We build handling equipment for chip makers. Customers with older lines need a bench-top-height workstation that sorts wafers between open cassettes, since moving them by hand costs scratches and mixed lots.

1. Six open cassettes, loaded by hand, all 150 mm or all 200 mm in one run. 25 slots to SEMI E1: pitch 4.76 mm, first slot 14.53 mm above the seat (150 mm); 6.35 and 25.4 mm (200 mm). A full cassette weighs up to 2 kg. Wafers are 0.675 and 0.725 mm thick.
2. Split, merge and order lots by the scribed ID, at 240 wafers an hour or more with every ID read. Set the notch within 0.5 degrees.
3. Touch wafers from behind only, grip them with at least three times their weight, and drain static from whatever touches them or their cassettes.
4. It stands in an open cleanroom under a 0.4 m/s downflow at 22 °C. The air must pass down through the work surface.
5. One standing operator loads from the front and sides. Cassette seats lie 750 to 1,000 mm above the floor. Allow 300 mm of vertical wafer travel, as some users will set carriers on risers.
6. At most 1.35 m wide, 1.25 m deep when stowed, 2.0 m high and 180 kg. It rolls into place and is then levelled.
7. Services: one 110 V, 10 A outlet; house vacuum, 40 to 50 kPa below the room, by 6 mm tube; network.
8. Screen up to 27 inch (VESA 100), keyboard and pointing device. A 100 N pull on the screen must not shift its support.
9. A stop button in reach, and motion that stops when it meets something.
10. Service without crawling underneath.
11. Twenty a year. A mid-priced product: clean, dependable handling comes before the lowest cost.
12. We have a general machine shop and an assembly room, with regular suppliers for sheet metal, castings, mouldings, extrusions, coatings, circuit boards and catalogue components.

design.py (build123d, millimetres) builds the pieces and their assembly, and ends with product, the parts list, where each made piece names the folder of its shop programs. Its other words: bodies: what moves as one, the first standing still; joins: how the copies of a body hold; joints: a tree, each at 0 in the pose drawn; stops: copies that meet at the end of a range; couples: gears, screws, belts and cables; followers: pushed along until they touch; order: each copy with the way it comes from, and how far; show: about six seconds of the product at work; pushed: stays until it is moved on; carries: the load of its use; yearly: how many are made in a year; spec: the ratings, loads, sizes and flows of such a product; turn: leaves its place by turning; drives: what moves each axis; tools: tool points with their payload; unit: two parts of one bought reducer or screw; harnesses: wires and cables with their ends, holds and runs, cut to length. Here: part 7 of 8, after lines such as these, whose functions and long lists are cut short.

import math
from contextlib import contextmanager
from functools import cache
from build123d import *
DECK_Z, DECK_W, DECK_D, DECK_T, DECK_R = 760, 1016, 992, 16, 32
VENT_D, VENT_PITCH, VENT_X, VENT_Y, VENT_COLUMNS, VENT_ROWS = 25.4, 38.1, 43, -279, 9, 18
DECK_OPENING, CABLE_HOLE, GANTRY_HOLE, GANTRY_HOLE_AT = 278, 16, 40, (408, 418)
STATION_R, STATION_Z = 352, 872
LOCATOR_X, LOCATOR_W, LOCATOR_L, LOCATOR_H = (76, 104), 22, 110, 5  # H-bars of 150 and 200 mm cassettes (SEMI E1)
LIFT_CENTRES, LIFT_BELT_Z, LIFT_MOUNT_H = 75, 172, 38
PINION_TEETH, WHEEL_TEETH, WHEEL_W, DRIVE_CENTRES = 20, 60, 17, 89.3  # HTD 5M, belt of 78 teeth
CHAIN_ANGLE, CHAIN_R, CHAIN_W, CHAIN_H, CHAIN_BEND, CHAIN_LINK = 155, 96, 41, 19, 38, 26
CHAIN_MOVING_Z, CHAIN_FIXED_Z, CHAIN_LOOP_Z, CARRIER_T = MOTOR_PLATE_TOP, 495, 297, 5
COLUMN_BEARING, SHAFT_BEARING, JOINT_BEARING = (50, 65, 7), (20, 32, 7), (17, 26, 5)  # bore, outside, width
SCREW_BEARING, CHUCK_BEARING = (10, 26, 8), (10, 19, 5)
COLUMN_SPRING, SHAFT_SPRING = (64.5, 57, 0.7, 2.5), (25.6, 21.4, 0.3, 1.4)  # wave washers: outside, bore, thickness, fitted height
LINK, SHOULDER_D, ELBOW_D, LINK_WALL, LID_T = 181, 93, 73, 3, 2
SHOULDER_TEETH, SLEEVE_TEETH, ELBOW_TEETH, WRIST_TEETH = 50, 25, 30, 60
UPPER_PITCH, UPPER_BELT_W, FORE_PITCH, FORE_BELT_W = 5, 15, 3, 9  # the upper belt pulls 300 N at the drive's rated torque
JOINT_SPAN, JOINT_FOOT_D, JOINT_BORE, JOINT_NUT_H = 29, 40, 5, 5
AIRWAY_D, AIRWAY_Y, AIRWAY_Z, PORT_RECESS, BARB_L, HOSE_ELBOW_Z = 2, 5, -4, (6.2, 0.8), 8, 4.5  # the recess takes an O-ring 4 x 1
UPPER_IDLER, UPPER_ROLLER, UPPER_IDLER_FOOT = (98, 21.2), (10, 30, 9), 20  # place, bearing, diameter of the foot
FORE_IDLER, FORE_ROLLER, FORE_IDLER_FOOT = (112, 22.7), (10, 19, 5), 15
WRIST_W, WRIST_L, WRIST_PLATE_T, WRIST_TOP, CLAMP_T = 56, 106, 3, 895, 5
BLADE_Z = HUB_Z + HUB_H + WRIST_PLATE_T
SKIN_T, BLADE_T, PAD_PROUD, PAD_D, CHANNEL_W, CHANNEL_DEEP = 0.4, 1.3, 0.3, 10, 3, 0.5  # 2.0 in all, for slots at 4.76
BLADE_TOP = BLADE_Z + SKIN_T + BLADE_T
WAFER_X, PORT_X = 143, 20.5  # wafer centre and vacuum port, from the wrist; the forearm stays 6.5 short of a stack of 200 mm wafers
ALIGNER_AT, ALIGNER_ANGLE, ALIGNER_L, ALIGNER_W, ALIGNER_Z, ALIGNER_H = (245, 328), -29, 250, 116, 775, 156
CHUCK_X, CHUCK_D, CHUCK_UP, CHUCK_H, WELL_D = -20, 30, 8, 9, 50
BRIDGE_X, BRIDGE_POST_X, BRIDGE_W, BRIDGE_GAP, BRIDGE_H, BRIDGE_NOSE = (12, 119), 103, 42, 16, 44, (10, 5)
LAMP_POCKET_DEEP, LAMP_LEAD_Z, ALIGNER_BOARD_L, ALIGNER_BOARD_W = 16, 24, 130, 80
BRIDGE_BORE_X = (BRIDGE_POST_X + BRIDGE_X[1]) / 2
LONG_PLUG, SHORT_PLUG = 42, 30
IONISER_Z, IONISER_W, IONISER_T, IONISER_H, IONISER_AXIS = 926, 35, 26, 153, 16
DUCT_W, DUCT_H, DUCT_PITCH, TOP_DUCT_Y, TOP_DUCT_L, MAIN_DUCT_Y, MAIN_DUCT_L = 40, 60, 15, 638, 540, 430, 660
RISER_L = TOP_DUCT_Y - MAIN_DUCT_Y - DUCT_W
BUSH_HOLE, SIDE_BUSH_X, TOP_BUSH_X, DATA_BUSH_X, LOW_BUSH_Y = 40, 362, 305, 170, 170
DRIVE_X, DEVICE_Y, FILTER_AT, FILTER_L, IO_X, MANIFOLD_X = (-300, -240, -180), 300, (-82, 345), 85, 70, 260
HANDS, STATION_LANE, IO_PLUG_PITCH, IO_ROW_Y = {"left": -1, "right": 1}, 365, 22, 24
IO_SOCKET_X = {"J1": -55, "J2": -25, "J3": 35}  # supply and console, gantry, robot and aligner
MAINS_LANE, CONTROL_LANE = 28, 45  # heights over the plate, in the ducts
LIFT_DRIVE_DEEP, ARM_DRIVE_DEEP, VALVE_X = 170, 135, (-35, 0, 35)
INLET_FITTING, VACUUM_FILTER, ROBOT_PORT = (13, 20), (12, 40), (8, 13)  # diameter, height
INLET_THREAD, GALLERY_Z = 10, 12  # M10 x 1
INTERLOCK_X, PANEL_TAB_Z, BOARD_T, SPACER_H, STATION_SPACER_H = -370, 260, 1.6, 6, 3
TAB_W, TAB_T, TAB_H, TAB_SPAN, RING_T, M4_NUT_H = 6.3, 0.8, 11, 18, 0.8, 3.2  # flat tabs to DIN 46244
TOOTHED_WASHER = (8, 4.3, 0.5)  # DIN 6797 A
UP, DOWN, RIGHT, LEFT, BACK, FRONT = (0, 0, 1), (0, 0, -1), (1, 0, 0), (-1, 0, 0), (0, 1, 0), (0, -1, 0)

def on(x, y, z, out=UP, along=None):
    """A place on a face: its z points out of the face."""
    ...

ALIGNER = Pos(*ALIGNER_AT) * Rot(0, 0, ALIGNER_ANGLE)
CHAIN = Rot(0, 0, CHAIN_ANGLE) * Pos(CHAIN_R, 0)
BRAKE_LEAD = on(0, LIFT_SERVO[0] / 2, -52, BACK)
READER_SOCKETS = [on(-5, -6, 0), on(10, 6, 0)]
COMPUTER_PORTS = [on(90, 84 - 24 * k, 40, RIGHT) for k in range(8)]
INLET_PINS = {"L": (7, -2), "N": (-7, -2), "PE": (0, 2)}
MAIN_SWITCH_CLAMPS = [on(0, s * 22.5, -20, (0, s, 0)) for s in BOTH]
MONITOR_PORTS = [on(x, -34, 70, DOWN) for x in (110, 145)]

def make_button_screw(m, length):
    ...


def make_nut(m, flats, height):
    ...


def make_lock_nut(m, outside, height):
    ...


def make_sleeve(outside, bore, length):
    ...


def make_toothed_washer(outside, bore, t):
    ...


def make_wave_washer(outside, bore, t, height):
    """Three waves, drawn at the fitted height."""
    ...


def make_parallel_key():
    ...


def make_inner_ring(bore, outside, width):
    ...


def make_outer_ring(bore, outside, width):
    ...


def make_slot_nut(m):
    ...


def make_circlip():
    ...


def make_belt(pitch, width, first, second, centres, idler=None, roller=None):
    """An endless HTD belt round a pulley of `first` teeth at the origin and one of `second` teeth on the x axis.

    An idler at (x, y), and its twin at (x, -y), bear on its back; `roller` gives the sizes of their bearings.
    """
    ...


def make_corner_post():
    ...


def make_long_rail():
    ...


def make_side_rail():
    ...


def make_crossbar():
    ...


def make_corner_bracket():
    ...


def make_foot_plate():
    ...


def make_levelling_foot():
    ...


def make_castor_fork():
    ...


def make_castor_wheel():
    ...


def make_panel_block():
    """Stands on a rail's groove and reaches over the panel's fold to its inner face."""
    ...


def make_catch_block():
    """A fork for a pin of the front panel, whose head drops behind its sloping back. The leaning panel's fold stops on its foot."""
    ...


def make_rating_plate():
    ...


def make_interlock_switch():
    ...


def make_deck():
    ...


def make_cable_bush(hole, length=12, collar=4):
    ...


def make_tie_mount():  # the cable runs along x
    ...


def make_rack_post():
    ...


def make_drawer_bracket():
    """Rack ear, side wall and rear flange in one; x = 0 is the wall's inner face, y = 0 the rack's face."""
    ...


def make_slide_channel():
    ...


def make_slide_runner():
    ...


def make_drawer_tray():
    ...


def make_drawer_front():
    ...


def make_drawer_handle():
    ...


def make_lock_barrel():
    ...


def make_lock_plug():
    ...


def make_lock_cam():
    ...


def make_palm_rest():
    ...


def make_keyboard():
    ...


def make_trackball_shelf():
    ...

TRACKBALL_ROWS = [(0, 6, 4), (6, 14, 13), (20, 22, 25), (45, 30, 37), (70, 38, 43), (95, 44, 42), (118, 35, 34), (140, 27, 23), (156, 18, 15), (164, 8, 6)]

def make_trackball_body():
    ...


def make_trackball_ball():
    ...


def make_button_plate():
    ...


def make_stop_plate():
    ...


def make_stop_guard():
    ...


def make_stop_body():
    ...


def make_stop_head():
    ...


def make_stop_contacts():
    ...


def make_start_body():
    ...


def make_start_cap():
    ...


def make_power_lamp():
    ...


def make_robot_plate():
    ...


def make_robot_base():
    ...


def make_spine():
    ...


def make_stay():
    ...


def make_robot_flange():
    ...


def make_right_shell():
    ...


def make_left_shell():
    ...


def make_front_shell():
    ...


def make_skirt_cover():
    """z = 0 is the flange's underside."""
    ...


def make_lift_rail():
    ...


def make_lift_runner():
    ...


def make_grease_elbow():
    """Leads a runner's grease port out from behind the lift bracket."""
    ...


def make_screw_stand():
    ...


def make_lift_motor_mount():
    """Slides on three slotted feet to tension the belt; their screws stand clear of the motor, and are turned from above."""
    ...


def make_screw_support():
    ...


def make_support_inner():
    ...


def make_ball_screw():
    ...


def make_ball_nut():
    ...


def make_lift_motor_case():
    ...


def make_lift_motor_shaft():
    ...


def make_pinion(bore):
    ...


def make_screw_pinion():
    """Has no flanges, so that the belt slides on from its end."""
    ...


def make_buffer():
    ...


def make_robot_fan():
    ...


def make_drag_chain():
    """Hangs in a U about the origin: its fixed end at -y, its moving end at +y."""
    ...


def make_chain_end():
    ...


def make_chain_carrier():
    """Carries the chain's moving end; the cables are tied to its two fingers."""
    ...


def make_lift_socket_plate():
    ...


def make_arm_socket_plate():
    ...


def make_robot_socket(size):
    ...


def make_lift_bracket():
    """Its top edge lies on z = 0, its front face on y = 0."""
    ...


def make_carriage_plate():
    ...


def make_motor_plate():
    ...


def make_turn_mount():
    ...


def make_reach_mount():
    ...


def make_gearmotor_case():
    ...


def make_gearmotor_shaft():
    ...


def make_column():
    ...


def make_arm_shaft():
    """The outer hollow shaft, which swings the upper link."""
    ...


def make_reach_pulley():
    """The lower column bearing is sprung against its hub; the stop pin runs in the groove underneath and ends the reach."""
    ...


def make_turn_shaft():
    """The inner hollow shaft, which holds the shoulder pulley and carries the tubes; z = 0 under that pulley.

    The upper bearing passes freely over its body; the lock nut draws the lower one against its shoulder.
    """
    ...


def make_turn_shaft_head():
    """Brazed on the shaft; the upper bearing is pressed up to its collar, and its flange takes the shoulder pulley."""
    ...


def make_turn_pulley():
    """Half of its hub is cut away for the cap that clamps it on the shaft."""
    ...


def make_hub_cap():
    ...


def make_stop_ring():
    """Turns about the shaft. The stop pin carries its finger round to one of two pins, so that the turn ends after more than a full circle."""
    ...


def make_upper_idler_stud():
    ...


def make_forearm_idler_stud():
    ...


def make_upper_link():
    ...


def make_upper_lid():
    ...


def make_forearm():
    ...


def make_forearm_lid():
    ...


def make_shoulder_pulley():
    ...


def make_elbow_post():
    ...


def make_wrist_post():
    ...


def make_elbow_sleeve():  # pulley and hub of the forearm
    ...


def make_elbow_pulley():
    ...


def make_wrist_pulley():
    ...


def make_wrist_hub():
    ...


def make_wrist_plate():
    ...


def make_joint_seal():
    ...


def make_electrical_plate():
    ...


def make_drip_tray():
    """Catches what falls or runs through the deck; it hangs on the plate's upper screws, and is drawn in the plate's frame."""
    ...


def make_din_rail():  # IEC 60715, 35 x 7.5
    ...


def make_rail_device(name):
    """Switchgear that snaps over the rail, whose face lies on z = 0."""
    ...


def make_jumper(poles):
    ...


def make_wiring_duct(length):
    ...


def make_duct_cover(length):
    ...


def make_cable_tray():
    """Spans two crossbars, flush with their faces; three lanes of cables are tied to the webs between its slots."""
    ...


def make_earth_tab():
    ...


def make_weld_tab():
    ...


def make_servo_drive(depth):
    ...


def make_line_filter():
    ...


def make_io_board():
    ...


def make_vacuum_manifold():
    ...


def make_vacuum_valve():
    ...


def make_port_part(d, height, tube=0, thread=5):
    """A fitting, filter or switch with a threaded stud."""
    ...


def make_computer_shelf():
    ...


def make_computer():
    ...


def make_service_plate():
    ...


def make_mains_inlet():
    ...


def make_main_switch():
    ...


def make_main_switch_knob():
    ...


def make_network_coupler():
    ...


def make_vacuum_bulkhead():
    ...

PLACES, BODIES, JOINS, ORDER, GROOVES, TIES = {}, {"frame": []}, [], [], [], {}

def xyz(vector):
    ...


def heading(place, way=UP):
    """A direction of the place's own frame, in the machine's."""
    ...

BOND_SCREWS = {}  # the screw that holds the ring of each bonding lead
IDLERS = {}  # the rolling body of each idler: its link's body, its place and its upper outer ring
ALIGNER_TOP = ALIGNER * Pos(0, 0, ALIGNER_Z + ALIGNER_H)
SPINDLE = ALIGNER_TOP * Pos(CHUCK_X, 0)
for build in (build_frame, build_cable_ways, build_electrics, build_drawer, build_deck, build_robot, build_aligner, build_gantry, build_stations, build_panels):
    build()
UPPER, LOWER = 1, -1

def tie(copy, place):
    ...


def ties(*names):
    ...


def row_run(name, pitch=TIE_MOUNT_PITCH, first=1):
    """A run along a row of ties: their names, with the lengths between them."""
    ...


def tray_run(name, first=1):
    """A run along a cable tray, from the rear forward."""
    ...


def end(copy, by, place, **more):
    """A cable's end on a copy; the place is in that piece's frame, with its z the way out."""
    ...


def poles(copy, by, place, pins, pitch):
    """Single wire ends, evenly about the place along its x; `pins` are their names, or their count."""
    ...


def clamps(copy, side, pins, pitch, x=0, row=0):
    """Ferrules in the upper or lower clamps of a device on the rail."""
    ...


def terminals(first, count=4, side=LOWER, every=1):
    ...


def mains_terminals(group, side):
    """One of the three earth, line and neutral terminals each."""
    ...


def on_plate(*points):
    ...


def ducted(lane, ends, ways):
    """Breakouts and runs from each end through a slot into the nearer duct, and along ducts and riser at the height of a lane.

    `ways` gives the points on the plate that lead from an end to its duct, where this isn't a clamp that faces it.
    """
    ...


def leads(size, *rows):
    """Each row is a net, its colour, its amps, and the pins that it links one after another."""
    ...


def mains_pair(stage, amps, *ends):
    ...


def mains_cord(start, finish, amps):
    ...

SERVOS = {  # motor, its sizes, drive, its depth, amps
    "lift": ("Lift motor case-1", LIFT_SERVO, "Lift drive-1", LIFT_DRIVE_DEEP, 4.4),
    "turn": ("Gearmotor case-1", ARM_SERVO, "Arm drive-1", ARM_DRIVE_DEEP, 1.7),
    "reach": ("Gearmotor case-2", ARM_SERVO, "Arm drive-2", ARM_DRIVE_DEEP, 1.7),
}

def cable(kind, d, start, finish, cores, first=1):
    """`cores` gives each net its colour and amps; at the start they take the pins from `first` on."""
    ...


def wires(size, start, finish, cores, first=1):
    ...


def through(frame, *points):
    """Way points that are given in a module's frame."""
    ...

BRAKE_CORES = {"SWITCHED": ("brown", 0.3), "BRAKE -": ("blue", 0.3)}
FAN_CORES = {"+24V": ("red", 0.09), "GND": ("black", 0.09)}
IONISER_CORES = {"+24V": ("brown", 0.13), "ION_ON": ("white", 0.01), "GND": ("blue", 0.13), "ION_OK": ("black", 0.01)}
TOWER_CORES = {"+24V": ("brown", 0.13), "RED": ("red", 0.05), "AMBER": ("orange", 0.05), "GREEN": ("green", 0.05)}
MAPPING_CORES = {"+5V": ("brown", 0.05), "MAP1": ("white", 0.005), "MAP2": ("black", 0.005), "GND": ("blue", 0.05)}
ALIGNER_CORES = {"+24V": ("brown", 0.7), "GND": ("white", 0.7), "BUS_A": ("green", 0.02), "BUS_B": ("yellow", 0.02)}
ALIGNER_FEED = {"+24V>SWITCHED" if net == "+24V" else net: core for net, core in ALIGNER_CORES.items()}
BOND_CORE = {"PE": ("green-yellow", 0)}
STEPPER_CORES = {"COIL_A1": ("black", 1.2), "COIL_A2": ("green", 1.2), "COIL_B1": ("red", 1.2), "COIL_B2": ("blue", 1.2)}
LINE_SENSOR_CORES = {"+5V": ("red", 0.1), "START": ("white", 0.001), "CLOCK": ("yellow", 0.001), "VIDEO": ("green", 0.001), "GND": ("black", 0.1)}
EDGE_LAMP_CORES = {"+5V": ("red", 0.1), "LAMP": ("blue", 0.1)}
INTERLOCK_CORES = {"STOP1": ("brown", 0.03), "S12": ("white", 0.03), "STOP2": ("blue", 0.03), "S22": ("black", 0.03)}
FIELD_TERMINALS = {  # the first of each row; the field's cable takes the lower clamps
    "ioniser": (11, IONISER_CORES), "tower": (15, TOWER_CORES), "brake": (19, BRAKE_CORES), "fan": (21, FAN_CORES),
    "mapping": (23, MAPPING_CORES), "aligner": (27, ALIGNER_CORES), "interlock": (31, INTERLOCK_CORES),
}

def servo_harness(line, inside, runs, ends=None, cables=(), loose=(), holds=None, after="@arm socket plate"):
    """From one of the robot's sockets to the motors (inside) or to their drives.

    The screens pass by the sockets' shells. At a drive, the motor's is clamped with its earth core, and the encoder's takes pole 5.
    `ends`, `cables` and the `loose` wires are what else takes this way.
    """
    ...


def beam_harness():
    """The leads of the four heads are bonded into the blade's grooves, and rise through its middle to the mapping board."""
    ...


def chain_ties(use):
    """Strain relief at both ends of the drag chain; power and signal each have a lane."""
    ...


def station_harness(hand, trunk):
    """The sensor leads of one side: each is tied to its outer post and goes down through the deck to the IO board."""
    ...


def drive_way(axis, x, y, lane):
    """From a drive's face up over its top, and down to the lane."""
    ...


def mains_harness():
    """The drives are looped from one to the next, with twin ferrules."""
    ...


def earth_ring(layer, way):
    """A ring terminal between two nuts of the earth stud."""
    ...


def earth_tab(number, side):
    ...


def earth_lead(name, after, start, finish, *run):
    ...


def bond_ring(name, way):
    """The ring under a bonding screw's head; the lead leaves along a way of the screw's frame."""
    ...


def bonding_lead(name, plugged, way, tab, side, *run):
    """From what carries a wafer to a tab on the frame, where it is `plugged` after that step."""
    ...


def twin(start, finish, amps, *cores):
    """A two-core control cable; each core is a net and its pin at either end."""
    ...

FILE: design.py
def control_harness():
    """24 V, the stop circuit, and the links from the field terminals to the IO board."""
    drives = {axis: end(drive, "pluggable 3.81 5", on(8, -17, depth, UP, BACK), keyed="cut to reach its own drive") for axis, (*_, drive, depth, _) in SERVOS.items()}
    ends = {
        "supply": clamps("Power supply-1", UPPER, 3, 7.5),
        "earth": clamps("Earth terminal-3", UPPER, 1, 0),
        "feed": terminals(7, 2, UPPER, 2),
        "board branch": terminals(7, 2, LOWER, 2),
        "relay branch": terminals(8, 2, UPPER, 2),
        "drive branch": terminals(8, 2, LOWER, 2),
        "relay 1": clamps("Safety relay-1", UPPER, ["A1", "A2", "S11", "S21"], 4.5),
        "relay 2": clamps("Safety relay-1", UPPER, ["13", "14", "S12", "S22"], 4.5, row=1),
        "relay 3": clamps("Safety relay-1", LOWER, ["23", "24", "S33", "S34"], 4.5, row=1),
        "relay 4": clamps("Safety relay-1", LOWER, ["Y1", "Y2", "Y32"], 4.5),
        **{f"K{k} in": clamps(f"Contactor-{k}", UPPER, ["5", "21", "A1"], 7.4, 7.4) for k in (1, 2)},
        **{f"K{k} out": clamps(f"Contactor-{k}", LOWER, ["6", "22", "A2"], 7.4, 7.4) for k in (1, 2)},
        **{name: terminals(first, len(cores), UPPER) for name, (first, cores) in FIELD_TERMINALS.items()},
        "lift": drives["lift"],
        **{ref: {"board": "IO board-1", "ref": ref} for ref in IO_SOCKET_X},
    }
    ways = {"lift": drive_way("lift", 26, -17, CONTROL_LANE)}
    ways |= {ref: [(IO_X + x, DEVICE_Y + IO_ROW_Y, CONTROL_LANE)] for ref, x in IO_SOCKET_X.items()}
    ways["console"] = [(-420, 690, CONTROL_LANE), (-330, TOP_DUCT_Y, CONTROL_LANE), (-195, TOP_DUCT_Y, CONTROL_LANE)]
    ways["console right"] = [(-x, y, z) for x, y, z in ways["console"]]
    holds, runs = ducted(CONTROL_LANE, ends | ties("console", "console right"), ways)
    buttons = {
        "stop in": poles("Stop button contacts-1", "ferrule", on(0, 19, -34, BACK), ["11", "21"], 10),
        "stop out": poles("Stop button contacts-1", "ferrule", on(0, -19, -34, FRONT), ["12", "22"], 10),
        "right stop in": poles("Stop button contacts-2", "ferrule", on(0, 19, -34, BACK), ["11", "21"], 10),
        "right stop out": poles("Stop button contacts-2", "ferrule", on(0, -19, -34, FRONT), ["12", "22"], 10),
        "start": poles("Start button body-1", "solder", on(0, 0, -30, DOWN), 2, 6),
        "lamp": poles("Power lamp-1", "solder", on(0, 0, -28, DOWN), 2, 6),
    }
    runs += [["stop in", 72, "console"], ["stop out", 135, "console"], ["start", 52, "buttons", 102, "console"], ["lamp", 82, "buttons"]]
    runs += [["right stop in", 72, "console right"], ["right stop out", 135, "console right"]]
    runs += [["lift", 125, "turn"], ["turn", 95, "reach"]]
    circuit = leads(
        "0.5 mm2",
        ("SUPPLY", "blue", 2.6, "supply.1", "feed.1"), ("GND", "white-blue", 2.6, "supply.2", "feed.2"), ("GND>PE", "green-yellow", 0, "supply.3", "earth.1"),
        ("SUPPLY", "blue", 1.7, "board branch.1", "J1.1"), ("GND", "white-blue", 1.4, "board branch.2", "J1.2"),
        ("SUPPLY", "blue", 0.6, "drive branch.1", "lift.1", "turn.1", "reach.1"), ("GND", "white-blue", 0.9, "drive branch.2", "lift.2", "turn.2", "reach.2"),
        ("SUPPLY", "blue", 0.3, "relay branch.1", "relay 1.A1", "relay 2.13", "relay 3.23"), ("GND", "white-blue", 0.3, "relay branch.2", "relay 1.A2", "K2 out.A2", "K1 out.A2"),
        ("COIL1", "blue", 0.12, "relay 2.14", "K1 in.A1", "lift.4", "turn.4", "reach.4"), ("COIL2", "blue", 0.12, "relay 3.24", "K2 in.A1", "lift.5", "turn.5", "reach.5"),
        ("Y1", "violet", 0.02, "relay 4.Y1", "K1 out.22"), ("DROPPED", "violet", 0.02, "K1 in.21", "K2 in.21"), ("Y2", "violet", 0.02, "K2 out.22", "relay 4.Y2"),
        ("SAFE", "grey", 0.001, "relay 4.Y32", "J1.3"),
        ("+24V", "brown", 1, "J1.4", "K1 out.6"), ("RELEASE", "brown", 1, "K1 in.5", "K2 in.5"), ("SWITCHED", "brown", 1, "K2 out.6", "brake.1", "aligner.1"), ("BRAKE -", "blue", 0.3, "brake.2", "lift.3"),
    )
    console = [
        twin("relay 1", "stop in", 0.03, ("S11", "S11", "11"), ("S21", "S21", "21")),
        twin("stop out", "right stop in", 0.03, ("LINK1", "12", "11"), ("LINK2", "22", "21")),
        twin("right stop out", "interlock", 0.03, ("STOP1", "12", "1"), ("STOP2", "22", "3")),
        twin("interlock", "relay 2", 0.03, ("S12", "2", "S12"), ("S22", "4", "S22")),
        twin("relay 3", "start", 0.02, ("S33", "S33", "1"), ("S34", "S34", "2")),
        twin("J1", "lamp", 0.013, ("+24V", "5", "1"), ("LAMP", "6", "2")),
    ]
    links = [
        cable(kind, d, ref, name, FIELD_TERMINALS[name][1], first) for ref, first, name, kind, d in (
            ("J2", 1, "ioniser", "4x0.14 cable", 3.4), ("J2", 5, "tower", "4x0.14 cable", 3.4),
            ("J3", 1, "fan", "2x0.14 cable", 3), ("J3", 3, "mapping", "4x0.14 cable", 3.4),
        )
    ]
    bus = cable("3x0.14 twisted-pair cable", 3.4, "J3", "aligner", ALIGNER_CORES, 7)
    links.append(bus | {"cores": bus["cores"][1:]})  # the aligner's 24 V come by the contactors; pole 7 stays empty
    return {"name": "Control", "after": "@stop plate", "ends": ends | drives | buttons, "holds": holds, "runs": runs, "wires": circuit, "cables": console + links}


def valve_harness(k, valve_length, switch_length):
    """A valve and its vacuum switch share a plug on the IO board."""
    ends = {
        "board": {"board": "IO board-1", "ref": f"J{k + 3}", "keyed": "cut to reach its own socket"},
        "valve": end(f"Vacuum valve-{k}", "lead", Pos(0, 0, 45)),
        "switch": end(f"Vacuum switch-{k}", "lead", Pos(0, 0, 30)),
    }
    coils = {"+24V": ("white", 0.04), f"GRIP{k}": ("red", 0.04), f"VENT{k}": ("black", 0.04)}
    sensor = {"+24V": ("brown", 0.02), f"VACUUM{k}": ("black", 0.001), "GND": ("blue", 0.02)}
    runs = [["board", valve_length, "valve"], ["board", switch_length, "switch"]]
    cables = [cable("3x0.14 cable", 2.7, "board", "valve", coils), cable("3x0.14 cable", 2.7, "board", "switch", sensor, 4)]
    return {"name": f"Valve {k}", "after": "@vacuum manifold", "ends": ends, "runs": runs, "cables": cables}


def ready_made(name, after, kind, d, start, finish, *run):
    """A bought lead between two ends; its run names the tie mounts, on which it lies beside what is there."""
    holds = {hold: tie(TIES[hold][0], TIES[hold][1] * Pos(0, 4)) for hold in run if isinstance(hold, str)}
    return {"name": name, "after": after, "ends": {"from": start, "to": finish}, "holds": holds, "runs": [["from", *run, "to"]], "cables": [{"kind": kind, "d": d, "from": "from", "to": "to"}]}


def bus_socket(axis, y):
    *_, drive, depth, _ = SERVOS[axis]
    return end(drive, "RJ45", on(8, y, depth), keyed="marked IN and OUT")


def computer_port(k, by):
    return end("Computer-1", by, COMPUTER_PORTS[k], keyed="marked with the number of its port")


CONSOLE_WAY = ["data left", 255, [-215, 85, 145], *tray_run("keys", 2), 148, "keys low", 154, "keys middle", 146, "keys high", 415, *on_plate((-TOP_BUSH_X, 610, -30), (-TOP_BUSH_X, TOP_DUCT_Y + 8, 0), (-300, 692, 135)), "keyboard"]
CHAIN_RUN = {"via": ["fixed", 370, xyz((CHAIN * Pos(0, 0, CHAIN_LOOP_Z - CHAIN_BEND)).position), "moving"], "chain": True}

# Supplies: 110 V 10 A from the inlet, by main switch, breaker and filter, to terminals 1 to 6; from there to computer, monitor
# and the 24 V 5 A supply, and by two contactors in series to the three servo drives.
# 24 V, terminals 7 to 10: safety relay, the drives' logic, and the IO board, whose 2.5 A fuse feeds all that lies outside the cabinet.
# Earth: inlet, stud, earth terminals and plate; from there to filter, supply, drives, motors, computer, monitor, robot, frame and panels.
# The 24 V ground is earthed at its supply. Toothed slot nuts bond the profiles and the gantry.
# Bonding leads drain what carries a wafer: each platform by a post, the chuck by a brush on its spindle, the blade by a wire through the arm.
# Lift, turn and reach motors: a power and an encoder cable each from its drive; the arm's pass the drag chain. The power sockets are rated 630 V.
# Lift brake: 24 V by the third poles of both contactors, returned by the lift drive. It uses the lift's power socket, and the fan its signal socket.
# Mapping beams: mapping board in the wrist, 5 V 50 mA from the IO board; its wires pass the bores of shaft and posts.
# Chuck stepper, edge lamp and line sensor: aligner board, with 24 V 0.7 A by the third poles of both contactors, and RS-485 from the IO board.
# Presence sensors, vacuum switches, valves, lamp, tower and ioniser: IO board.
# Both stop buttons and the panel interlock: in series in both channels of the safety relay, which holds the contactors
# and both safe-torque-off inputs of each drive (poles 4 and 5). When they drop, the torque is off at once, the drives short their motors, and the aligner is dead.
# Start button: resets that relay, if the contactors' mirror contacts close its feedback loop.
# Computer: drive bus, reader (powered Ethernet), network, monitor, and USB to IO board, keyboard and trackball.
HARNESSES = [
    {
        "name": "Mains inlet",
        "after": "Nut M4-1",
        "ends": {
            "inlet": poles("Mains inlet-1", "spade 4.8", on(0, INLET_PINS["L"][1], -24, DOWN), "NL", 2 * INLET_PINS["L"][0]),
            "switch": poles("Main switch-1", "ferrule", MAIN_SWITCH_CLAMPS[1], "LN", 14),
        },
        "runs": [["inlet", 125, [280, 425, 240], "switch"]],
        "wires": mains_pair("", 8.2, "inlet", "switch"),
    },
    earth_lead("Inlet", "Nut M4-1", end("Mains inlet-1", "spade 4.8", on(*INLET_PINS["PE"], -24, DOWN)), earth_ring(0, LEFT), 110, [330, 435, 180]),
    earth_lead("Frame", "Computer-1", earth_tab(3, -1), earth_tab(1, 1), 285),
    earth_lead("Robot", "Computer-1", earth_tab(4, -1), earth_tab(5, 1), 170),
    *[earth_lead(f"{name.title()} panel", f"@{name} panel", start, end(f"Weld tab-{k + 1}", "spade 6.3", on(0, 0, TAB_H, UP, BACK)), length) for k, (name, start, length) in enumerate([
        ("front", earth_tab(2, 1), 670), ("left", earth_tab(2, -1), 330), ("right", earth_tab(3, 1), 330), ("rear", earth_tab(6, 1), 330),
    ])],
    *[bonding_lead(f"Station {k}", "@deck", *way) for k, way in enumerate([
        (FRONT, "front", -1, 150), (BACK, "left", -1, 90), (FRONT, "left", 1, 90), (BACK, "front", 1, 150), (FRONT, "right", -1, 90), (BACK, "right", 1, 90),
    ], 1)],
    bonding_lead("Aligner", BOND_SCREWS["Aligner"], RIGHT, "rear", 1, 145, *through(ALIGNER, (30, -30, 864), (70, -26, 845)), "aligner bond", 210, *through(ALIGNER, (98, -8, 792), (92, -2, 775), (92, -2, 740))),
    mains_harness(),
    control_harness(),
    *[valve_harness(k + 1, *lengths) for k, lengths in enumerate([(135, 115), (165, 160), (205, 210)])],
    {
        "name": "Interlock",
        "after": "Computer-1",
        "ends": {"switch": end("Interlock switch-1", "lead", on(0, -15, 6.5, FRONT)), "terminals": terminals(31)},
        "runs": [["switch", 190, "interlock", 240, "interlock plate", 330, *on_plate((385, 470, 40), (325, 422, 36), (235, 432, 30), (225, 452, 26)), "terminals"]],
        "cables": [cable("4x0.25 cable", 4.8, "switch", "terminals", INTERLOCK_CORES)],
    },
    ready_made("Network", "Computer-1", "Cat6", 5.5, computer_port(1, "RJ45"), end("Network coupler-1", "RJ45", on(0, 0, -30, DOWN)), 400),
    ready_made("IO link", "Computer-1", "USB cable", 4, computer_port(2, "USB-A"), {"board": "IO board-1", "ref": "J7"}, 415, "data right", 108, "right behind the robot", 141, "right before the robot", 300, *on_plate((DATA_BUSH_X, LOW_BUSH_Y, 0), (120, 165, 35))),
    *[ready_made(f"Bus to {b}", "@vacuum manifold", "Cat6", 4, bus_socket(a, 7), bus_socket(b, 29), length) for a, b, length in (("reach", "turn", 105), ("turn", "lift", 130))],
    {
        "name": "Bus and keyboard",
        "after": "@button plate",
        "ends": {
            "bus port": computer_port(4, "RJ45"),
            "drives": bus_socket("reach", 29),
            "keyboard port": computer_port(5, "USB-A"),
            "keyboard lead": end("Keyboard-1", "lead", on(120, 54, 7, BACK)),
        },
        "runs": [
            ["bus port", 165, "data left", 112, [-156, 120, 148], "left behind the robot", 141, "left before the robot", 490, *on_plate((-DATA_BUSH_X, LOW_BUSH_Y, 0), (-165, 230, 200)), "drives"],
            ["keyboard port", 135, *CONSOLE_WAY, 365, "tray", 85, "keyboard lead"],
        ],
        "cables": [{"kind": "Cat6", "d": 5.5, "from": "bus port", "to": "drives"}, {"kind": "USB cable", "d": 3, "from": "keyboard port", "to": "keyboard lead"}],
    },
    ready_made(
        "Trackball", "Trackball body-1", "black USB cable", 3, computer_port(6, "USB-A"), end("Trackball body-1", "lead", on(0, TRACKBALL_ROWS[-1][0], 3, BACK)),
        110, *CONSOLE_WAY, 165, "trackball", 290, [-10, -322, 738], [30, -285, 728], [VENT_X, VENT_Y, DECK_Z - 4], [30, -320, DECK_Z + 6],
    ),
    servo_harness("lift power", True, [
        ["socket", 71, [-60, 44, 175], "base left", 120, [-45, -38, 164], "base power", 175, [55, -88, 176], [78, -94, 235], "lift"],
        ["base power", 170, [55, -92, 172], [92, -92, 215], "brake"],
    ], {"brake": end("Lift motor case-1", "lead", BRAKE_LEAD)}, [cable("2x0.25 cable", 4.2, "socket", "brake", BRAKE_CORES, 4)]),
    servo_harness("lift signal", True, [
        ["socket", 115, [-48, 42, 200], "by the fan", 95, [-28, -38, 166], "base signal", 222, [40, -72, 170], [70, -98, 205], [74, -102, 275], "lift"],
        ["by the fan", 50, [-46, 14, 170], "fan"],
    ], {"fan": end("Robot fan-1", "lead", on(-30, 18, 10, LEFT))}, loose=wires("AWG24", "socket", "fan", FAN_CORES, 5)),
    servo_harness("arm power", True, [
        ["socket", 125, [-66, 62, 575], "fixed"],
        CHAIN_RUN,
        {"via": ["moving", 135, [-80, 25, 374], "carriage"], "cover": "braid"},
        ["carriage", 180, [-42, 30, 250], [-20, -8, 218], "turn"],
        ["carriage", 185, [-36, 34, 262], [0, -12, 236], "reach"],
    ], holds=chain_ties("power")),
    servo_harness("arm signal", True, [
        ["socket", 152, [-61, 63, 612], "fixed"],
        CHAIN_RUN,
        {"via": ["moving", 150, [-74, 13, 385], "carriage"], "cover": "braid"},
        ["carriage", 195, [-36, 20, 255], [-12, 4, 212], [-26, -22, 192], "turn"],
        ["carriage", 195, [-34, 18, 245], [2, -14, 215], "reach"],
        ["port 1", 172, [-56, 64, 640], "fixed"],
        ["port 2", 172, [-60, 52, 640], "fixed"],
        ["carriage", 32, "stripped"],
        ["stripped", 726, [-42, 19, 272], [-22, 10, 262], [0, 0, 288], [0, 0, 400], [0, 3, 795], [0, -12, 813], [0, -40, 813], [0, -68, 799], "upper link"],
        *[["upper link", 62, f"elbow {k}"] for k in (1, 2)],
        ["upper link", 235, [0, -150, 788], [0, -176, 788], [0, -181, 796], [0, -181, 840], [0, -175, 846], [0, -160, 845], "forearm"],
        ["forearm", 140, [0, -35, 828], [0, -5, 827], [0, 0, 835], "wrist"],
        ["wrist", 28, [0, 4, 884], "mapping"],
        ["wrist", 28, [0, -5, 883], "blade"],
    ], {
        **{f"port {k}": end(f"Inner port-{k}", "fitting", Pos(0, 0, ROBOT_PORT[1])) for k in (1, 2)},
        **{f"elbow {k}": end(f"Hose barb-{k}", "fitting", Pos(0, 0, BARB_L)) for k in (1, 2)},
        "stripped": {"by": "strip", "at": xyz((TIES["carriage signal"][1] * Pos(-32, 0)).position), "along": list(DOWN), "body": "carriage"},  # loose wires take the joints' twist
        "mapping": {"board": "Mapping board-1", "ref": "J1", "after": "@hand", "fitted_in_place": True},
        "blade": bond_ring("Blade", BACK) | {"fitted_in_place": True},
    }, [
        *[{"kind": "PU hose 3x2", "d": 3, "from": f"port {k}", "to": f"elbow {k}"} for k in (1, 2)],
        cable("5x0.05 screened PTFE robot cable", 3.6, "socket", "stripped", MAPPING_CORES | BOND_CORE, 9),
    ], wires("AWG32 flex PTFE", "stripped", "mapping", MAPPING_CORES) + wires("AWG32 flex PTFE", "stripped", "blade", BOND_CORE, 5), chain_ties("signal") | {
        "forearm": tie(TIES["forearm"][0], TIES["forearm"][1] * Pos(0, 4.5, -1)) | {"after": "Elbow pulley-1"},
        "wrist": {"by": "Wire bush-1", "at": [0, 0, BLADE_Z - WRIST_PLATE_T / 2], "along": list(UP), "after": "@hand"},
    }, after="Shaft liner-1"),  # the wires' free ends are threaded through each post in turn
    {
        "name": "Forearm hoses",
        "after": "@forearm",
        "ends": {
            **{f"elbow {k}": end(f"Hose elbow-{k}", "fitting", on(BARB_L, 0, HOSE_ELBOW_Z, RIGHT)) for k in (1, 2)},
            **{f"wrist {k}": end(f"Hose barb-{k + 2}", "fitting", Pos(0, 0, BARB_L)) for k in (1, 2)},
        },
        "runs": [[f"elbow {k}", 90, "forearm", 70, f"wrist {k}"] for k in (1, 2)],
        "cables": [{"kind": "PU hose 3x2", "d": 3, "from": f"elbow {k}", "to": f"wrist {k}"} for k in (1, 2)],
    },
    beam_harness(),
    servo_harness("lift power", False, [
        ["socket", 265, [-265, 110, 165], *tray_run("lift power", 2), 190, [-356, -191, 168], "lift power", 300, [-342, -250, 305], [-340, -390, 270], "lift"],
        ["lift power", 270, [-346, -203, 385], [-325, -203, 420], "brake left", 330, "brake right", 162, [150, -215, 450], "terminals"],
    ], {"terminals": terminals(19, 2)}, [cable("2x0.25 cable", 4.2, "socket", "terminals", BRAKE_CORES, 4)]),
    servo_harness("lift signal", False, [
        ["socket", 300, [-280, 115, 185], *tray_run("lift signal", 2), 185, [-370, -191, 170], "lift signal", 405, [-372, -250, 300], [-362, -400, 240], [-315, -435, 236], "lift"],
        ["lift signal", 325, [-376, -203, 380], [-335, -208, 428], "fan left", 356, "fan right", 110, [165, -215, 450], "terminals"],
    ], {"terminals": terminals(21, 2)}, [cable("2x0.25 cable", 3.8, "socket", "terminals", FAN_CORES, 5)]),
    servo_harness("arm power", False, [
        {"via": ["socket", 290, [-270, 115, 640], *tray_run("arm power", 2), 140, "arm power drop"], "cover": "braid"},
        ["arm power drop", 655, [-350, -162, 465], [-356, -195, 430], [-335, -380, 370], [-262, -400, 280], "turn"],
        ["arm power drop", 715, [-350, -158, 465], [-356, -195, 424], [-335, -385, 385], [-205, -400, 285], "reach"],
    ]),
    servo_harness("arm signal", False, [
        {"via": ["socket", 305, [-285, 122, 662], *tray_run("arm signal", 2), 140, "arm signal drop"], "cover": "braid"},
        ["arm signal drop", 695, [-374, -162, 465], [-369, -195, 430], [-350, -400, 360], [-250, -420, 272], "turn"],
        ["arm signal drop", 755, [-374, -158, 465], [-369, -195, 424], [-350, -405, 375], [-192, -420, 276], "reach"],
        ["arm signal drop", 296, [-380, -158, 475], [-368, -190, 436], [-335, -206, 440], "mapping left", 390, "mapping right", 160, [180, -215, 452], "terminals"],
        ["mapping right", 165, [115, -215, 448], [50, -218, 455], "earth"],
    ], {
        "terminals": terminals(23),
        "earth": clamps("Earth terminal-1", LOWER, 1, 0),
    }, [cable("4x0.14 screened cable", 4.4, "socket", "terminals", MAPPING_CORES, 9)], wires("0.5 mm2", "socket", "earth", BOND_CORE, 13)),
    station_harness("left", 405),
    station_harness("right", 250),
    {
        "name": "Chuck motor",
        "after": "@aligner drive",
        "ends": {"motor": end("Stepper case-1", "lead", on(21.15, 0, -35, RIGHT)), "board": {"board": "Aligner board-1", "ref": "J2"}},
        "runs": [{"via": ["motor", 70, "board"], "cover": "twisted"}],
        "wires": wires("AWG24", "motor", "board", STEPPER_CORES),
    },
    {
        "name": "Edge lamp",
        "after": "@aligner head",
        "ends": {
            "lamp": end("Edge lamp-1", "lead", on(33, 0, LAMP_LEAD_Z - BRIDGE_GAP - LAMP_POCKET_DEEP, RIGHT)),
            "board": {"board": "Aligner board-1", "ref": "J4", "fitted_in_place": True},
        },
        "runs": [
            ["lamp", 153, *through(ALIGNER_TOP, (106, 0, LAMP_LEAD_Z), (BRIDGE_BORE_X, 0, 15), (BRIDGE_BORE_X, 0, -12), (105, 35, -56)), "lamp lead"],
            ["lamp lead", 108, *through(ALIGNER_TOP, (34, 28, -76)), "board"],
        ],
        "wires": wires("AWG26", "lamp", "board", EDGE_LAMP_CORES),
    },
    {
        "name": "Line sensor",
        "after": "@aligner head",
        "ends": {"sensor": end("Line sensor-1", "lead", on(33, 0, -12, RIGHT)), "board": {"board": "Aligner board-1", "ref": "J3"}},
        "runs": [["sensor", 150, *through(ALIGNER_TOP, (103, 4, -38), (70, 16, -68)), "board"]],
        "cables": [cable("5x0.08 cable", 3, "sensor", "board", LINE_SENSOR_CORES)],
    },
    {
        "name": "Aligner supply",
        "after": TIES["aligner inlet"][0],
        "ends": {"board": {"board": "Aligner board-1", "ref": "J1", "fitted_in_place": True}, "terminals": terminals(27)},
        "runs": [
            ["board", 125, *through(ALIGNER, (80, -14, 852)), "aligner inlet", 242, *through(ALIGNER, (98, -2, 780), (97, -2, 745)), [346, 250, 700], "aligner side"],
            ["aligner side", 66, *tray_run("aligner"), 140, "aligner drop", 445, [364, -166, 470], [360, -192, 440], [320, -222, 438], [210, -222, 452], "terminals"],
        ],
        "cables": [cable("4x0.14 screened cable", 4.4, "board", "terminals", ALIGNER_FEED)],
    },
    {
        "name": "House vacuum",
        "after": "Computer-1",
        "ends": {"bulkhead": end("Vacuum bulkhead-1", "fitting", on(0, 0, -24, DOWN)), "manifold": end("Vacuum fitting-1", "fitting", Pos(0, 0, INLET_FITTING[1]))},
        "runs": [["bulkhead", 360, [215, 330, 185], "house vacuum", 66, *tray_run("house vacuum"), 260, [364, -195, 172], [378, -215, 235], "manifold"]],
        "cables": [{"kind": "PU hose 6x4", "d": 6, "from": "bulkhead", "to": "manifold"}],
    },
    {
        "name": "Vacuum tubes",
        "after": "@aligner head",
        "ends": {
            **{f"valve {k}": end(f"Vacuum filter-{k}", "fitting", Pos(0, 0, VACUUM_FILTER[1])) for k in (1, 2, 3)},
            **{f"blade {k}": end(f"Robot port-{k}", "fitting", Pos(0, 0, ROBOT_PORT[1])) for k in (1, 2)},
            "chuck": end("Rotary union body-1", "fitting", on(0, 0, -30, DOWN)),
        },
        "runs": [
            ["valve 1", 380, [250, -222, 400], [345, -222, 402], [354, -191, 422], [342, -172, 465], "tubes drop"],
            ["valve 2", 335, [282, -214, 400], [345, -215, 402], [352, -191, 426], [340, -172, 465], "tubes drop"],
            ["valve 3", 285, [315, -206, 400], [343, -208, 406], [350, -191, 430], [338, -172, 465], "tubes drop"],
            [*tray_run("tubes"), 140, "tubes drop"],
            ["tubes tray 1", 100, *row_run("bearer")],
            ["tubes tray 1", 282, [334, 225, 695], *through(ALIGNER, (98, -5, 722), (95, 0, 770)), "chuck tube", 172, *through(ALIGNER, (80, 4, 824), (5, 0, 808)), "chuck"],
            ["bearer 4", 160, [-175, 140, 680], "blade 1"],
            ["bearer 4", 180, [-185, 132, 680], "blade 2"],
        ],
        "cables": [{"kind": "PU hose 4x2.5", "d": 4, "from": f"valve {k}", "to": user} for k, user in enumerate(("blade 1", "blade 2", "chuck"), 1)],
    },
    {
        "name": "Gantry",
        "after": TIES["bar"][0],
        "ends": {
            "tower lead": end("Tower pole-1", "lead", on(0, 0, -21, DOWN)),
            "ioniser": end("Ioniser-1", "M12 4", Pos(IONISER_AXIS, 0, IONISER_H + 2 + SHORT_PLUG), drawn="Ioniser plug-1"),
            "camera": end("Reader-1", "M12 8", READER_SOCKETS[0] * Pos(0, 0, 2 + LONG_PLUG), drawn="Reader plug-1"),
            "computer": computer_port(0, "RJ45"),
            "video port": computer_port(3, "HDMI"),
            "video": end("Monitor-1", "HDMI", MONITOR_PORTS[1]),
            "monitor": end("Monitor-1", "C13", MONITOR_PORTS[0]),
            "monitor branch": mains_terminals(3, LOWER),
            "ioniser terminals": terminals(11),
            "tower terminals": terminals(15),
        },
        "runs": [
            ["tower lead", 145, [534, 440, 1308], [518, 442, 1296], [498, 452, 1302], [475, 468, 1318], "tower", 192, [462, 486, 1372], [464, 503, 1345], "upper", 131, "high"],
            ["camera", 128, "reader", 150, [280, 472, 1206], [330, 474, 1187], "bar", 140, [430, 470, 1172], "high"],
            {"via": ["high", 112, "middle", 112, "low", 220, [445, 475, 845], [412, 430, 795], [408, 424, 755], "rear"], "cover": "ties"},
            ["ioniser", 525, [507, 440, 1136], [529, 440, 1146], [568, 440, 1130], [598, 440, 1085], [615, 440, 1029], [608, 440, 971], [573, 444, 924], [532, 455, 872], [505, 466, 820], "foot"],
            ["foot", 145, [420, 450, 795], [414, 426, 760], "rear"],
            ["rear", 322, [404, 400, 665], "side", 66, *tray_run("gantry"), 140, "gantry drop", 345, [376, -166, 465], [365, -192, 430], [320, -210, 430], "duct"],
            ["rear", 175, *row_run("corner"), 262, *row_run("sill"), 215, [-70, 415, 160], "computer"],
            ["video", 155, "monitor tie"],
            ["monitor", 175, "monitor tie", 158, "monitor bar", 148, [445, 472, 1295], "upper"],
            ["sill 3", 245, "video port"],
            ["duct", 225, [75, -217, 452], "monitor branch"],
            ["duct", 185, [120, -217, 452], "ioniser terminals"],
            ["duct", 150, [150, -217, 452], "tower terminals"],
        ],
        "cables": [
            cable("4x0.25 cable", 5, "ioniser", "ioniser terminals", IONISER_CORES),
            cable("4x0.25 cable", 5, "tower lead", "tower terminals", TOWER_CORES),
            mains_cord("monitor branch", "monitor", 0.3),
            {"kind": "HDMI cable", "d": 5, "from": "video port", "to": "video"},
            {"kind": "black Cat6", "d": 5.5, "from": "camera", "to": "computer", "amps": 0.15},
        ],
    },
]


# ---------------------------------------------------------------- motion

def joint(name, kind, base, moves, place, axis=UP, span=None, **more):
    """`axis` is a direction of the place's frame."""
    return {"name": name, "type": kind, "on": base, "moves": moves, "at": xyz(place.position), "axis": heading(place, axis), **({"range": list(span)} if span else {}), **more}


def idler_couple(k, drive, pulley, band):
    """An idler rolls on the belt's back, so it turns against the pulleys."""
    return {"follows": f"idler {k}", "drive": drive, "between": [IDLERS[f"idler {k}"][2], pulley], "belt": band, "crossed": True}


def flow(inlet, outlet, bore):
    return {"of": "air", "bar": 0.8, "in": xyz(inlet.position), "out": xyz(outlet.position), "bore": bore}

def reach_for(radius):
    """The upper link's angle that brings the wafer's centre to a radius."""
    return round(math.degrees(math.asin((radius - WAFER_X) / (2 * LINK))), 1)


CASSETTE_REACH, CHUCK_REACH = reach_for(STATION_R + LOCATOR_X[1]), reach_for(math.hypot(SPINDLE.position.X, SPINDLE.position.Y))
CHUCK_TURN = round(math.degrees(math.atan2(SPINDLE.position.Y, SPINDLE.position.X)), 1)
CHUCK_LIFT = ALIGNER_Z + ALIGNER_H + CHUCK_UP - BLADE_TOP - PAD_PROUD


def placed(piece, shape):
    return [place * shape for place in PLACES[piece]]


if __name__ == "__main__":
    assembly = Compound(children=[
        *placed("Corner post", make_corner_post()),  # Corner post
        *placed("Long rail", make_long_rail()),  # Long rail
        *placed("Side rail", make_side_rail()),  # Side rail
        *placed("Corner bracket", make_corner_bracket()),  # Corner bracket
        *placed("Slot nut M8", make_slot_nut(8)),  # Slot nut M8
        *placed("Crossbar", make_crossbar()),  # Crossbar
        *placed("Foot plate", make_foot_plate()),  # Foot plate
        *placed("Levelling foot", make_levelling_foot()),  # Levelling foot
        *placed("Thin nut M12", make_nut(12, 18, 6)),  # Thin nut M12
        *placed("Castor fork", make_castor_fork()),  # Castor fork
        *placed("Castor wheel", make_castor_wheel()),  # Castor wheel
        *placed("Robot plate", make_robot_plate()),  # Robot plate
        *placed("Panel block", make_panel_block()),  # Panel block
        *placed("Catch block", make_catch_block()),  # Catch block
        *placed("Rating plate", make_rating_plate()),  # Rating plate
        *placed("Interlock switch", make_interlock_switch()),  # Interlock switch
        *placed("Slot nut M5", make_slot_nut(5)),  # Slot nut M5
        *placed("Tie mount", make_tie_mount()),  # Tie mount
        *placed("Service plate", make_service_plate()),  # Service plate
        *placed("Mains inlet", make_mains_inlet()),  # Mains inlet
        *placed("Main switch", make_main_switch()),  # Main switch
        *placed("Main switch knob", make_main_switch_knob()),  # Main switch knob
        *placed("Network coupler", make_network_coupler()),  # Network coupler
        *placed("Vacuum bulkhead", make_vacuum_bulkhead()),  # Vacuum bulkhead
        *placed("Thin nut M14", make_nut(14, 21, 7)),  # Thin nut M14
        *placed("Electrical plate", make_electrical_plate()),  # Electrical plate
        *placed("Drip tray", make_drip_tray()),  # Drip tray
        *placed("DIN rail", make_din_rail()),  # DIN rail
        *placed("Top duct", make_wiring_duct(TOP_DUCT_L)),  # Top duct
        *placed("Top duct cover", make_duct_cover(TOP_DUCT_L)),  # Top duct cover
        *placed("Main duct", make_wiring_duct(MAIN_DUCT_L)),  # Main duct
        *placed("Main duct cover", make_duct_cover(MAIN_DUCT_L)),  # Main duct cover
        *placed("Riser duct", make_wiring_duct(RISER_L)),  # Riser duct
        *placed("Riser duct cover", make_duct_cover(RISER_L)),  # Riser duct cover
        *placed("Plate bush", make_cable_bush(BUSH_HOLE, 4, 2)),  # Plate bush
        *placed("Earth stud", make_button_screw(4, 20)),  # Earth stud
        *placed("Toothed washer M4", make_toothed_washer(*TOOTHED_WASHER)),  # Toothed washer M4
        *placed("Nut M4", make_nut(4, 7, M4_NUT_H)),  # Nut M4
        *placed("Earth tab", make_earth_tab()),  # Earth tab
        *placed("Weld tab", make_weld_tab()),  # Weld tab
        *placed("End stop", make_rail_device("End stop")),  # End stop
        *placed("Jumper 2-pole", make_jumper(2)),  # Jumper 2-pole
        *placed("Jumper 3-pole", make_jumper(3)),  # Jumper 3-pole
        *placed("Lift drive", make_servo_drive(LIFT_DRIVE_DEEP)),  # Lift drive
        *placed("Arm drive", make_servo_drive(ARM_DRIVE_DEEP)),  # Arm drive
        *placed("Line filter", make_line_filter()),  # Line filter
        *placed("Circuit breaker", make_rail_device("Circuit breaker")),  # Circuit breaker
        *placed("Contactor", make_rail_device("Contactor")),  # Contactor
        *placed("Safety relay", make_rail_device("Safety relay")),  # Safety relay
        *placed("Power supply", make_rail_device("Power supply")),  # Power supply
        *placed("Earth terminal", make_rail_device("Earth terminal")),  # Earth terminal
        *placed("Terminal", make_rail_device("Terminal")),  # Terminal
        *placed("Board spacer", make_sleeve(6, 3.2, SPACER_H)),  # Board spacer
        *placed("IO board", make_io_board()),  # IO board
        *placed("Vacuum manifold", make_vacuum_manifold()),  # Vacuum manifold
        *placed("Vacuum valve", make_vacuum_valve()),  # Vacuum valve
        *placed("Vacuum switch", make_port_part(16, 30)),  # Vacuum switch
        *placed("Vacuum filter", make_port_part(*VACUUM_FILTER, 4)),  # Vacuum filter
        *placed("Vacuum fitting", make_port_part(*INLET_FITTING, 6, INLET_THREAD)),  # Vacuum fitting
        *placed("Computer shelf", make_computer_shelf()),  # Computer shelf
        *placed("Cable tray", make_cable_tray()),  # Cable tray
        *placed("Computer", make_computer()),  # Computer
        *placed("Rack post", make_rack_post()),  # Rack post
        *placed("Drawer front", make_drawer_front()),  # Drawer front
        *placed("Lock barrel", make_lock_barrel()),  # Lock barrel
        *placed("Lock plug", make_lock_plug()),  # Lock plug
        *placed("Thin nut M10", make_nut(10, 16, 5)),  # Thin nut M10
        *placed("Lock cam", make_lock_cam()),  # Lock cam
        *placed("Drawer tray", make_drawer_tray()),  # Drawer tray
        *placed("Drawer handle", make_drawer_handle()),  # Drawer handle
        *placed("Slide runner", make_slide_runner()),  # Slide runner
        *placed("Slide channel", make_slide_channel()),  # Slide channel
        *placed("Drawer bracket", make_drawer_bracket()),  # Drawer bracket
        *placed("Palm rest", make_palm_rest()),  # Palm rest
        *placed("Keyboard", make_keyboard()),  # Keyboard
        *placed("Deck", make_deck()),  # Deck
        *placed("Cable bush", make_cable_bush(CABLE_HOLE)),  # Cable bush
        *placed("Gantry bush", make_cable_bush(GANTRY_HOLE)),  # Gantry bush
        *placed("Button plate", make_button_plate()),  # Button plate
        *placed("Stop plate", make_stop_plate()),  # Stop plate
        *placed("Stop guard", make_stop_guard()),  # Stop guard
        *placed("Stop button body", make_stop_body()),  # Stop button body
        *placed("Stop button head", make_stop_head()),  # Stop button head
        *placed("Stop button contacts", make_stop_contacts()),  # Stop button contacts
        *placed("Start button body", make_start_body()),  # Start button body
        *placed("Start button cap", make_start_cap()),  # Start button cap
        *placed("Power lamp", make_power_lamp()),  # Power lamp
        *placed("Panel nut M16", make_nut(16, 19, 4)),  # Panel nut M16
        *placed("Trackball shelf", make_trackball_shelf()),  # Trackball shelf
        *placed("Trackball body", make_trackball_body()),  # Trackball body
        *placed("Trackball ball", make_trackball_ball()),  # Trackball ball
        *placed("Robot base", make_robot_base()),  # Robot base
        *placed("Robot fan", make_robot_fan()),  # Robot fan
        *placed("Buffer", make_buffer()),  # Buffer
        *placed("Ball screw", make_ball_screw()),  # Ball screw
        *placed("Ball nut", make_ball_nut()),  # Ball nut
        *placed("Screw support", make_screw_support()),  # Screw support
        *placed("Screw support inner", make_support_inner()),  # Screw support inner
        *placed("Lock nut M12", make_lock_nut(12, 22, 8)),  # Lock nut M12
        *placed("Screw stand", make_screw_stand()),  # Screw stand
        *placed("Screw key", make_parallel_key()),  # Screw key
        *placed("Screw pinion", make_screw_pinion()),  # Screw pinion
        *placed("Lift motor mount", make_lift_motor_mount()),  # Lift motor mount
        *placed("Lift motor case", make_lift_motor_case()),  # Lift motor case
        *placed("Lift motor shaft", make_lift_motor_shaft()),  # Lift motor shaft
        *placed("Lift pinion", make_pinion(14)),  # Lift pinion
        *placed("Lift belt", make_belt(5, 15, PINION_TEETH, PINION_TEETH, LIFT_CENTRES)),  # Lift belt
        *placed("Column", make_column()),  # Column
        *placed("Bearing 6810 inner ring", make_inner_ring(*COLUMN_BEARING)),  # Bearing 6810 inner ring
        *placed("Bearing 6810 outer ring", make_outer_ring(*COLUMN_BEARING)),  # Bearing 6810 outer ring
        *placed("Carriage plate", make_carriage_plate()),  # Carriage plate
        *placed("Arm shaft", make_arm_shaft()),  # Arm shaft
        *placed("Reach pulley", make_reach_pulley()),  # Reach pulley
        *placed("Bearing 6804 inner ring", make_inner_ring(*SHAFT_BEARING)),  # Bearing 6804 inner ring
        *placed("Bearing 6804 outer ring", make_outer_ring(*SHAFT_BEARING)),  # Bearing 6804 outer ring
        *placed("Spine", make_spine()),  # Spine
        *placed("Lift rail", make_lift_rail()),  # Lift rail
        *placed("Lift runner", make_lift_runner()),  # Lift runner
        *placed("Grease elbow", make_grease_elbow()),  # Grease elbow
        *placed("Lift bracket", make_lift_bracket()),  # Lift bracket
        *placed("Robot flange", make_robot_flange()),  # Robot flange
        *placed("Bearing 6000 inner ring", make_inner_ring(*SCREW_BEARING)),  # Bearing 6000 inner ring
        *placed("Bearing 6000 outer ring", make_outer_ring(*SCREW_BEARING)),  # Bearing 6000 outer ring
        *placed("Stay", make_stay()),  # Stay
        *placed("Upper link", make_upper_link()),  # Upper link
        *placed("Elbow post", make_elbow_post()),  # Elbow post
        *placed("Turn shaft", make_turn_shaft()),  # Turn shaft
        *placed("Turn shaft head", make_turn_shaft_head()),  # Turn shaft head
        *placed("Stop ring", make_stop_ring()),  # Stop ring
        *placed("Motor plate", make_motor_plate()),  # Motor plate
        *placed("Chain carrier", make_chain_carrier()),  # Chain carrier
        *placed("Turn mount", make_turn_mount()),  # Turn mount
        *placed("Gearmotor case", make_gearmotor_case()),  # Gearmotor case
        *placed("Gearmotor shaft", make_gearmotor_shaft()),  # Gearmotor shaft
        *placed("Drive pinion", make_pinion(13)),  # Drive pinion
        *placed("Drive belt", make_belt(5, 15, WHEEL_TEETH, PINION_TEETH, DRIVE_CENTRES)),  # Drive belt
        *placed("Reach mount", make_reach_mount()),  # Reach mount
        *placed("Turn pulley", make_turn_pulley()),  # Turn pulley
        *placed("Hub cap", make_hub_cap()),  # Hub cap
        *placed("Column wave washer", make_wave_washer(*COLUMN_SPRING)),  # Column wave washer
        *placed("Shaft wave washer", make_wave_washer(*SHAFT_SPRING)),  # Shaft wave washer
        *placed("Drag chain", make_drag_chain()),  # Drag chain
        *placed("Chain end", make_chain_end()),  # Chain end
        *placed("Lift socket plate", make_lift_socket_plate()),  # Lift socket plate
        *placed("Robot socket", make_robot_socket(23)),  # Robot socket
        *placed("Lift power socket", make_robot_socket(23)),  # Lift power socket
        *placed("Arm power socket", make_robot_socket(17)),  # Arm power socket
        *placed("Arm socket plate", make_arm_socket_plate()),  # Arm socket plate
        *placed("Robot port", make_port_part(*ROBOT_PORT, 4)),  # Robot port
        *placed("Inner port", make_port_part(*ROBOT_PORT, 3)),  # Inner port
        *placed("Left shell", make_left_shell()),  # Left shell
        *placed("Right shell", make_right_shell()),  # Right shell
        *placed("Front shell", make_front_shell()),  # Front shell
        *placed("Skirt cover", make_skirt_cover()),  # Skirt cover
        *placed("Shoulder pulley", make_shoulder_pulley()),  # Shoulder pulley
        *placed("Elbow sleeve", make_elbow_sleeve()),  # Elbow sleeve
        *placed("Bearing 6803 inner ring", make_inner_ring(*JOINT_BEARING)),  # Bearing 6803 inner ring
        *placed("Bearing 6803 outer ring", make_outer_ring(*JOINT_BEARING)),  # Bearing 6803 outer ring
        *placed("Joint seal", make_joint_seal()),  # Joint seal
        *placed("Lock nut M17", make_lock_nut(17, 28, JOINT_NUT_H)),  # Lock nut M17
        *placed("Preload nut M17", make_lock_nut(17, 28, JOINT_NUT_H)),  # Preload nut M17
        *placed("Bearing 6200 inner ring", make_inner_ring(*UPPER_ROLLER)),  # Bearing 6200 inner ring
        *placed("Bearing 6200 outer ring", make_outer_ring(*UPPER_ROLLER)),  # Bearing 6200 outer ring
        *placed("Upper belt", make_belt(UPPER_PITCH, UPPER_BELT_W, SHOULDER_TEETH, SLEEVE_TEETH, LINK, UPPER_IDLER, UPPER_ROLLER)),  # Upper belt
        *placed("Upper idler stud", make_upper_idler_stud()),  # Upper idler stud
        *placed("Forearm idler stud", make_forearm_idler_stud()),  # Forearm idler stud
        *placed("Circlip", make_circlip()),  # Circlip
        *placed("Upper lid", make_upper_lid()),  # Upper lid
        *placed("Forearm", make_forearm()),  # Forearm
        *placed("Wrist post", make_wrist_post()),  # Wrist post
        *placed("Elbow pulley", make_elbow_pulley()),  # Elbow pulley
        *placed("Wrist pulley", make_wrist_pulley()),  # Wrist pulley
        *placed("Forearm belt", make_belt(FORE_PITCH, FORE_BELT_W, ELBOW_TEETH, WRIST_TEETH, LINK, FORE_IDLER, FORE_ROLLER)),  # Forearm belt
        *placed("Forearm lid", make_forearm_lid()),  # Forearm lid
        *placed("Wrist hub", make_wrist_hub()),  # Wrist hub
        *placed("Wrist plate", make_wrist_plate()),  # Wrist plate
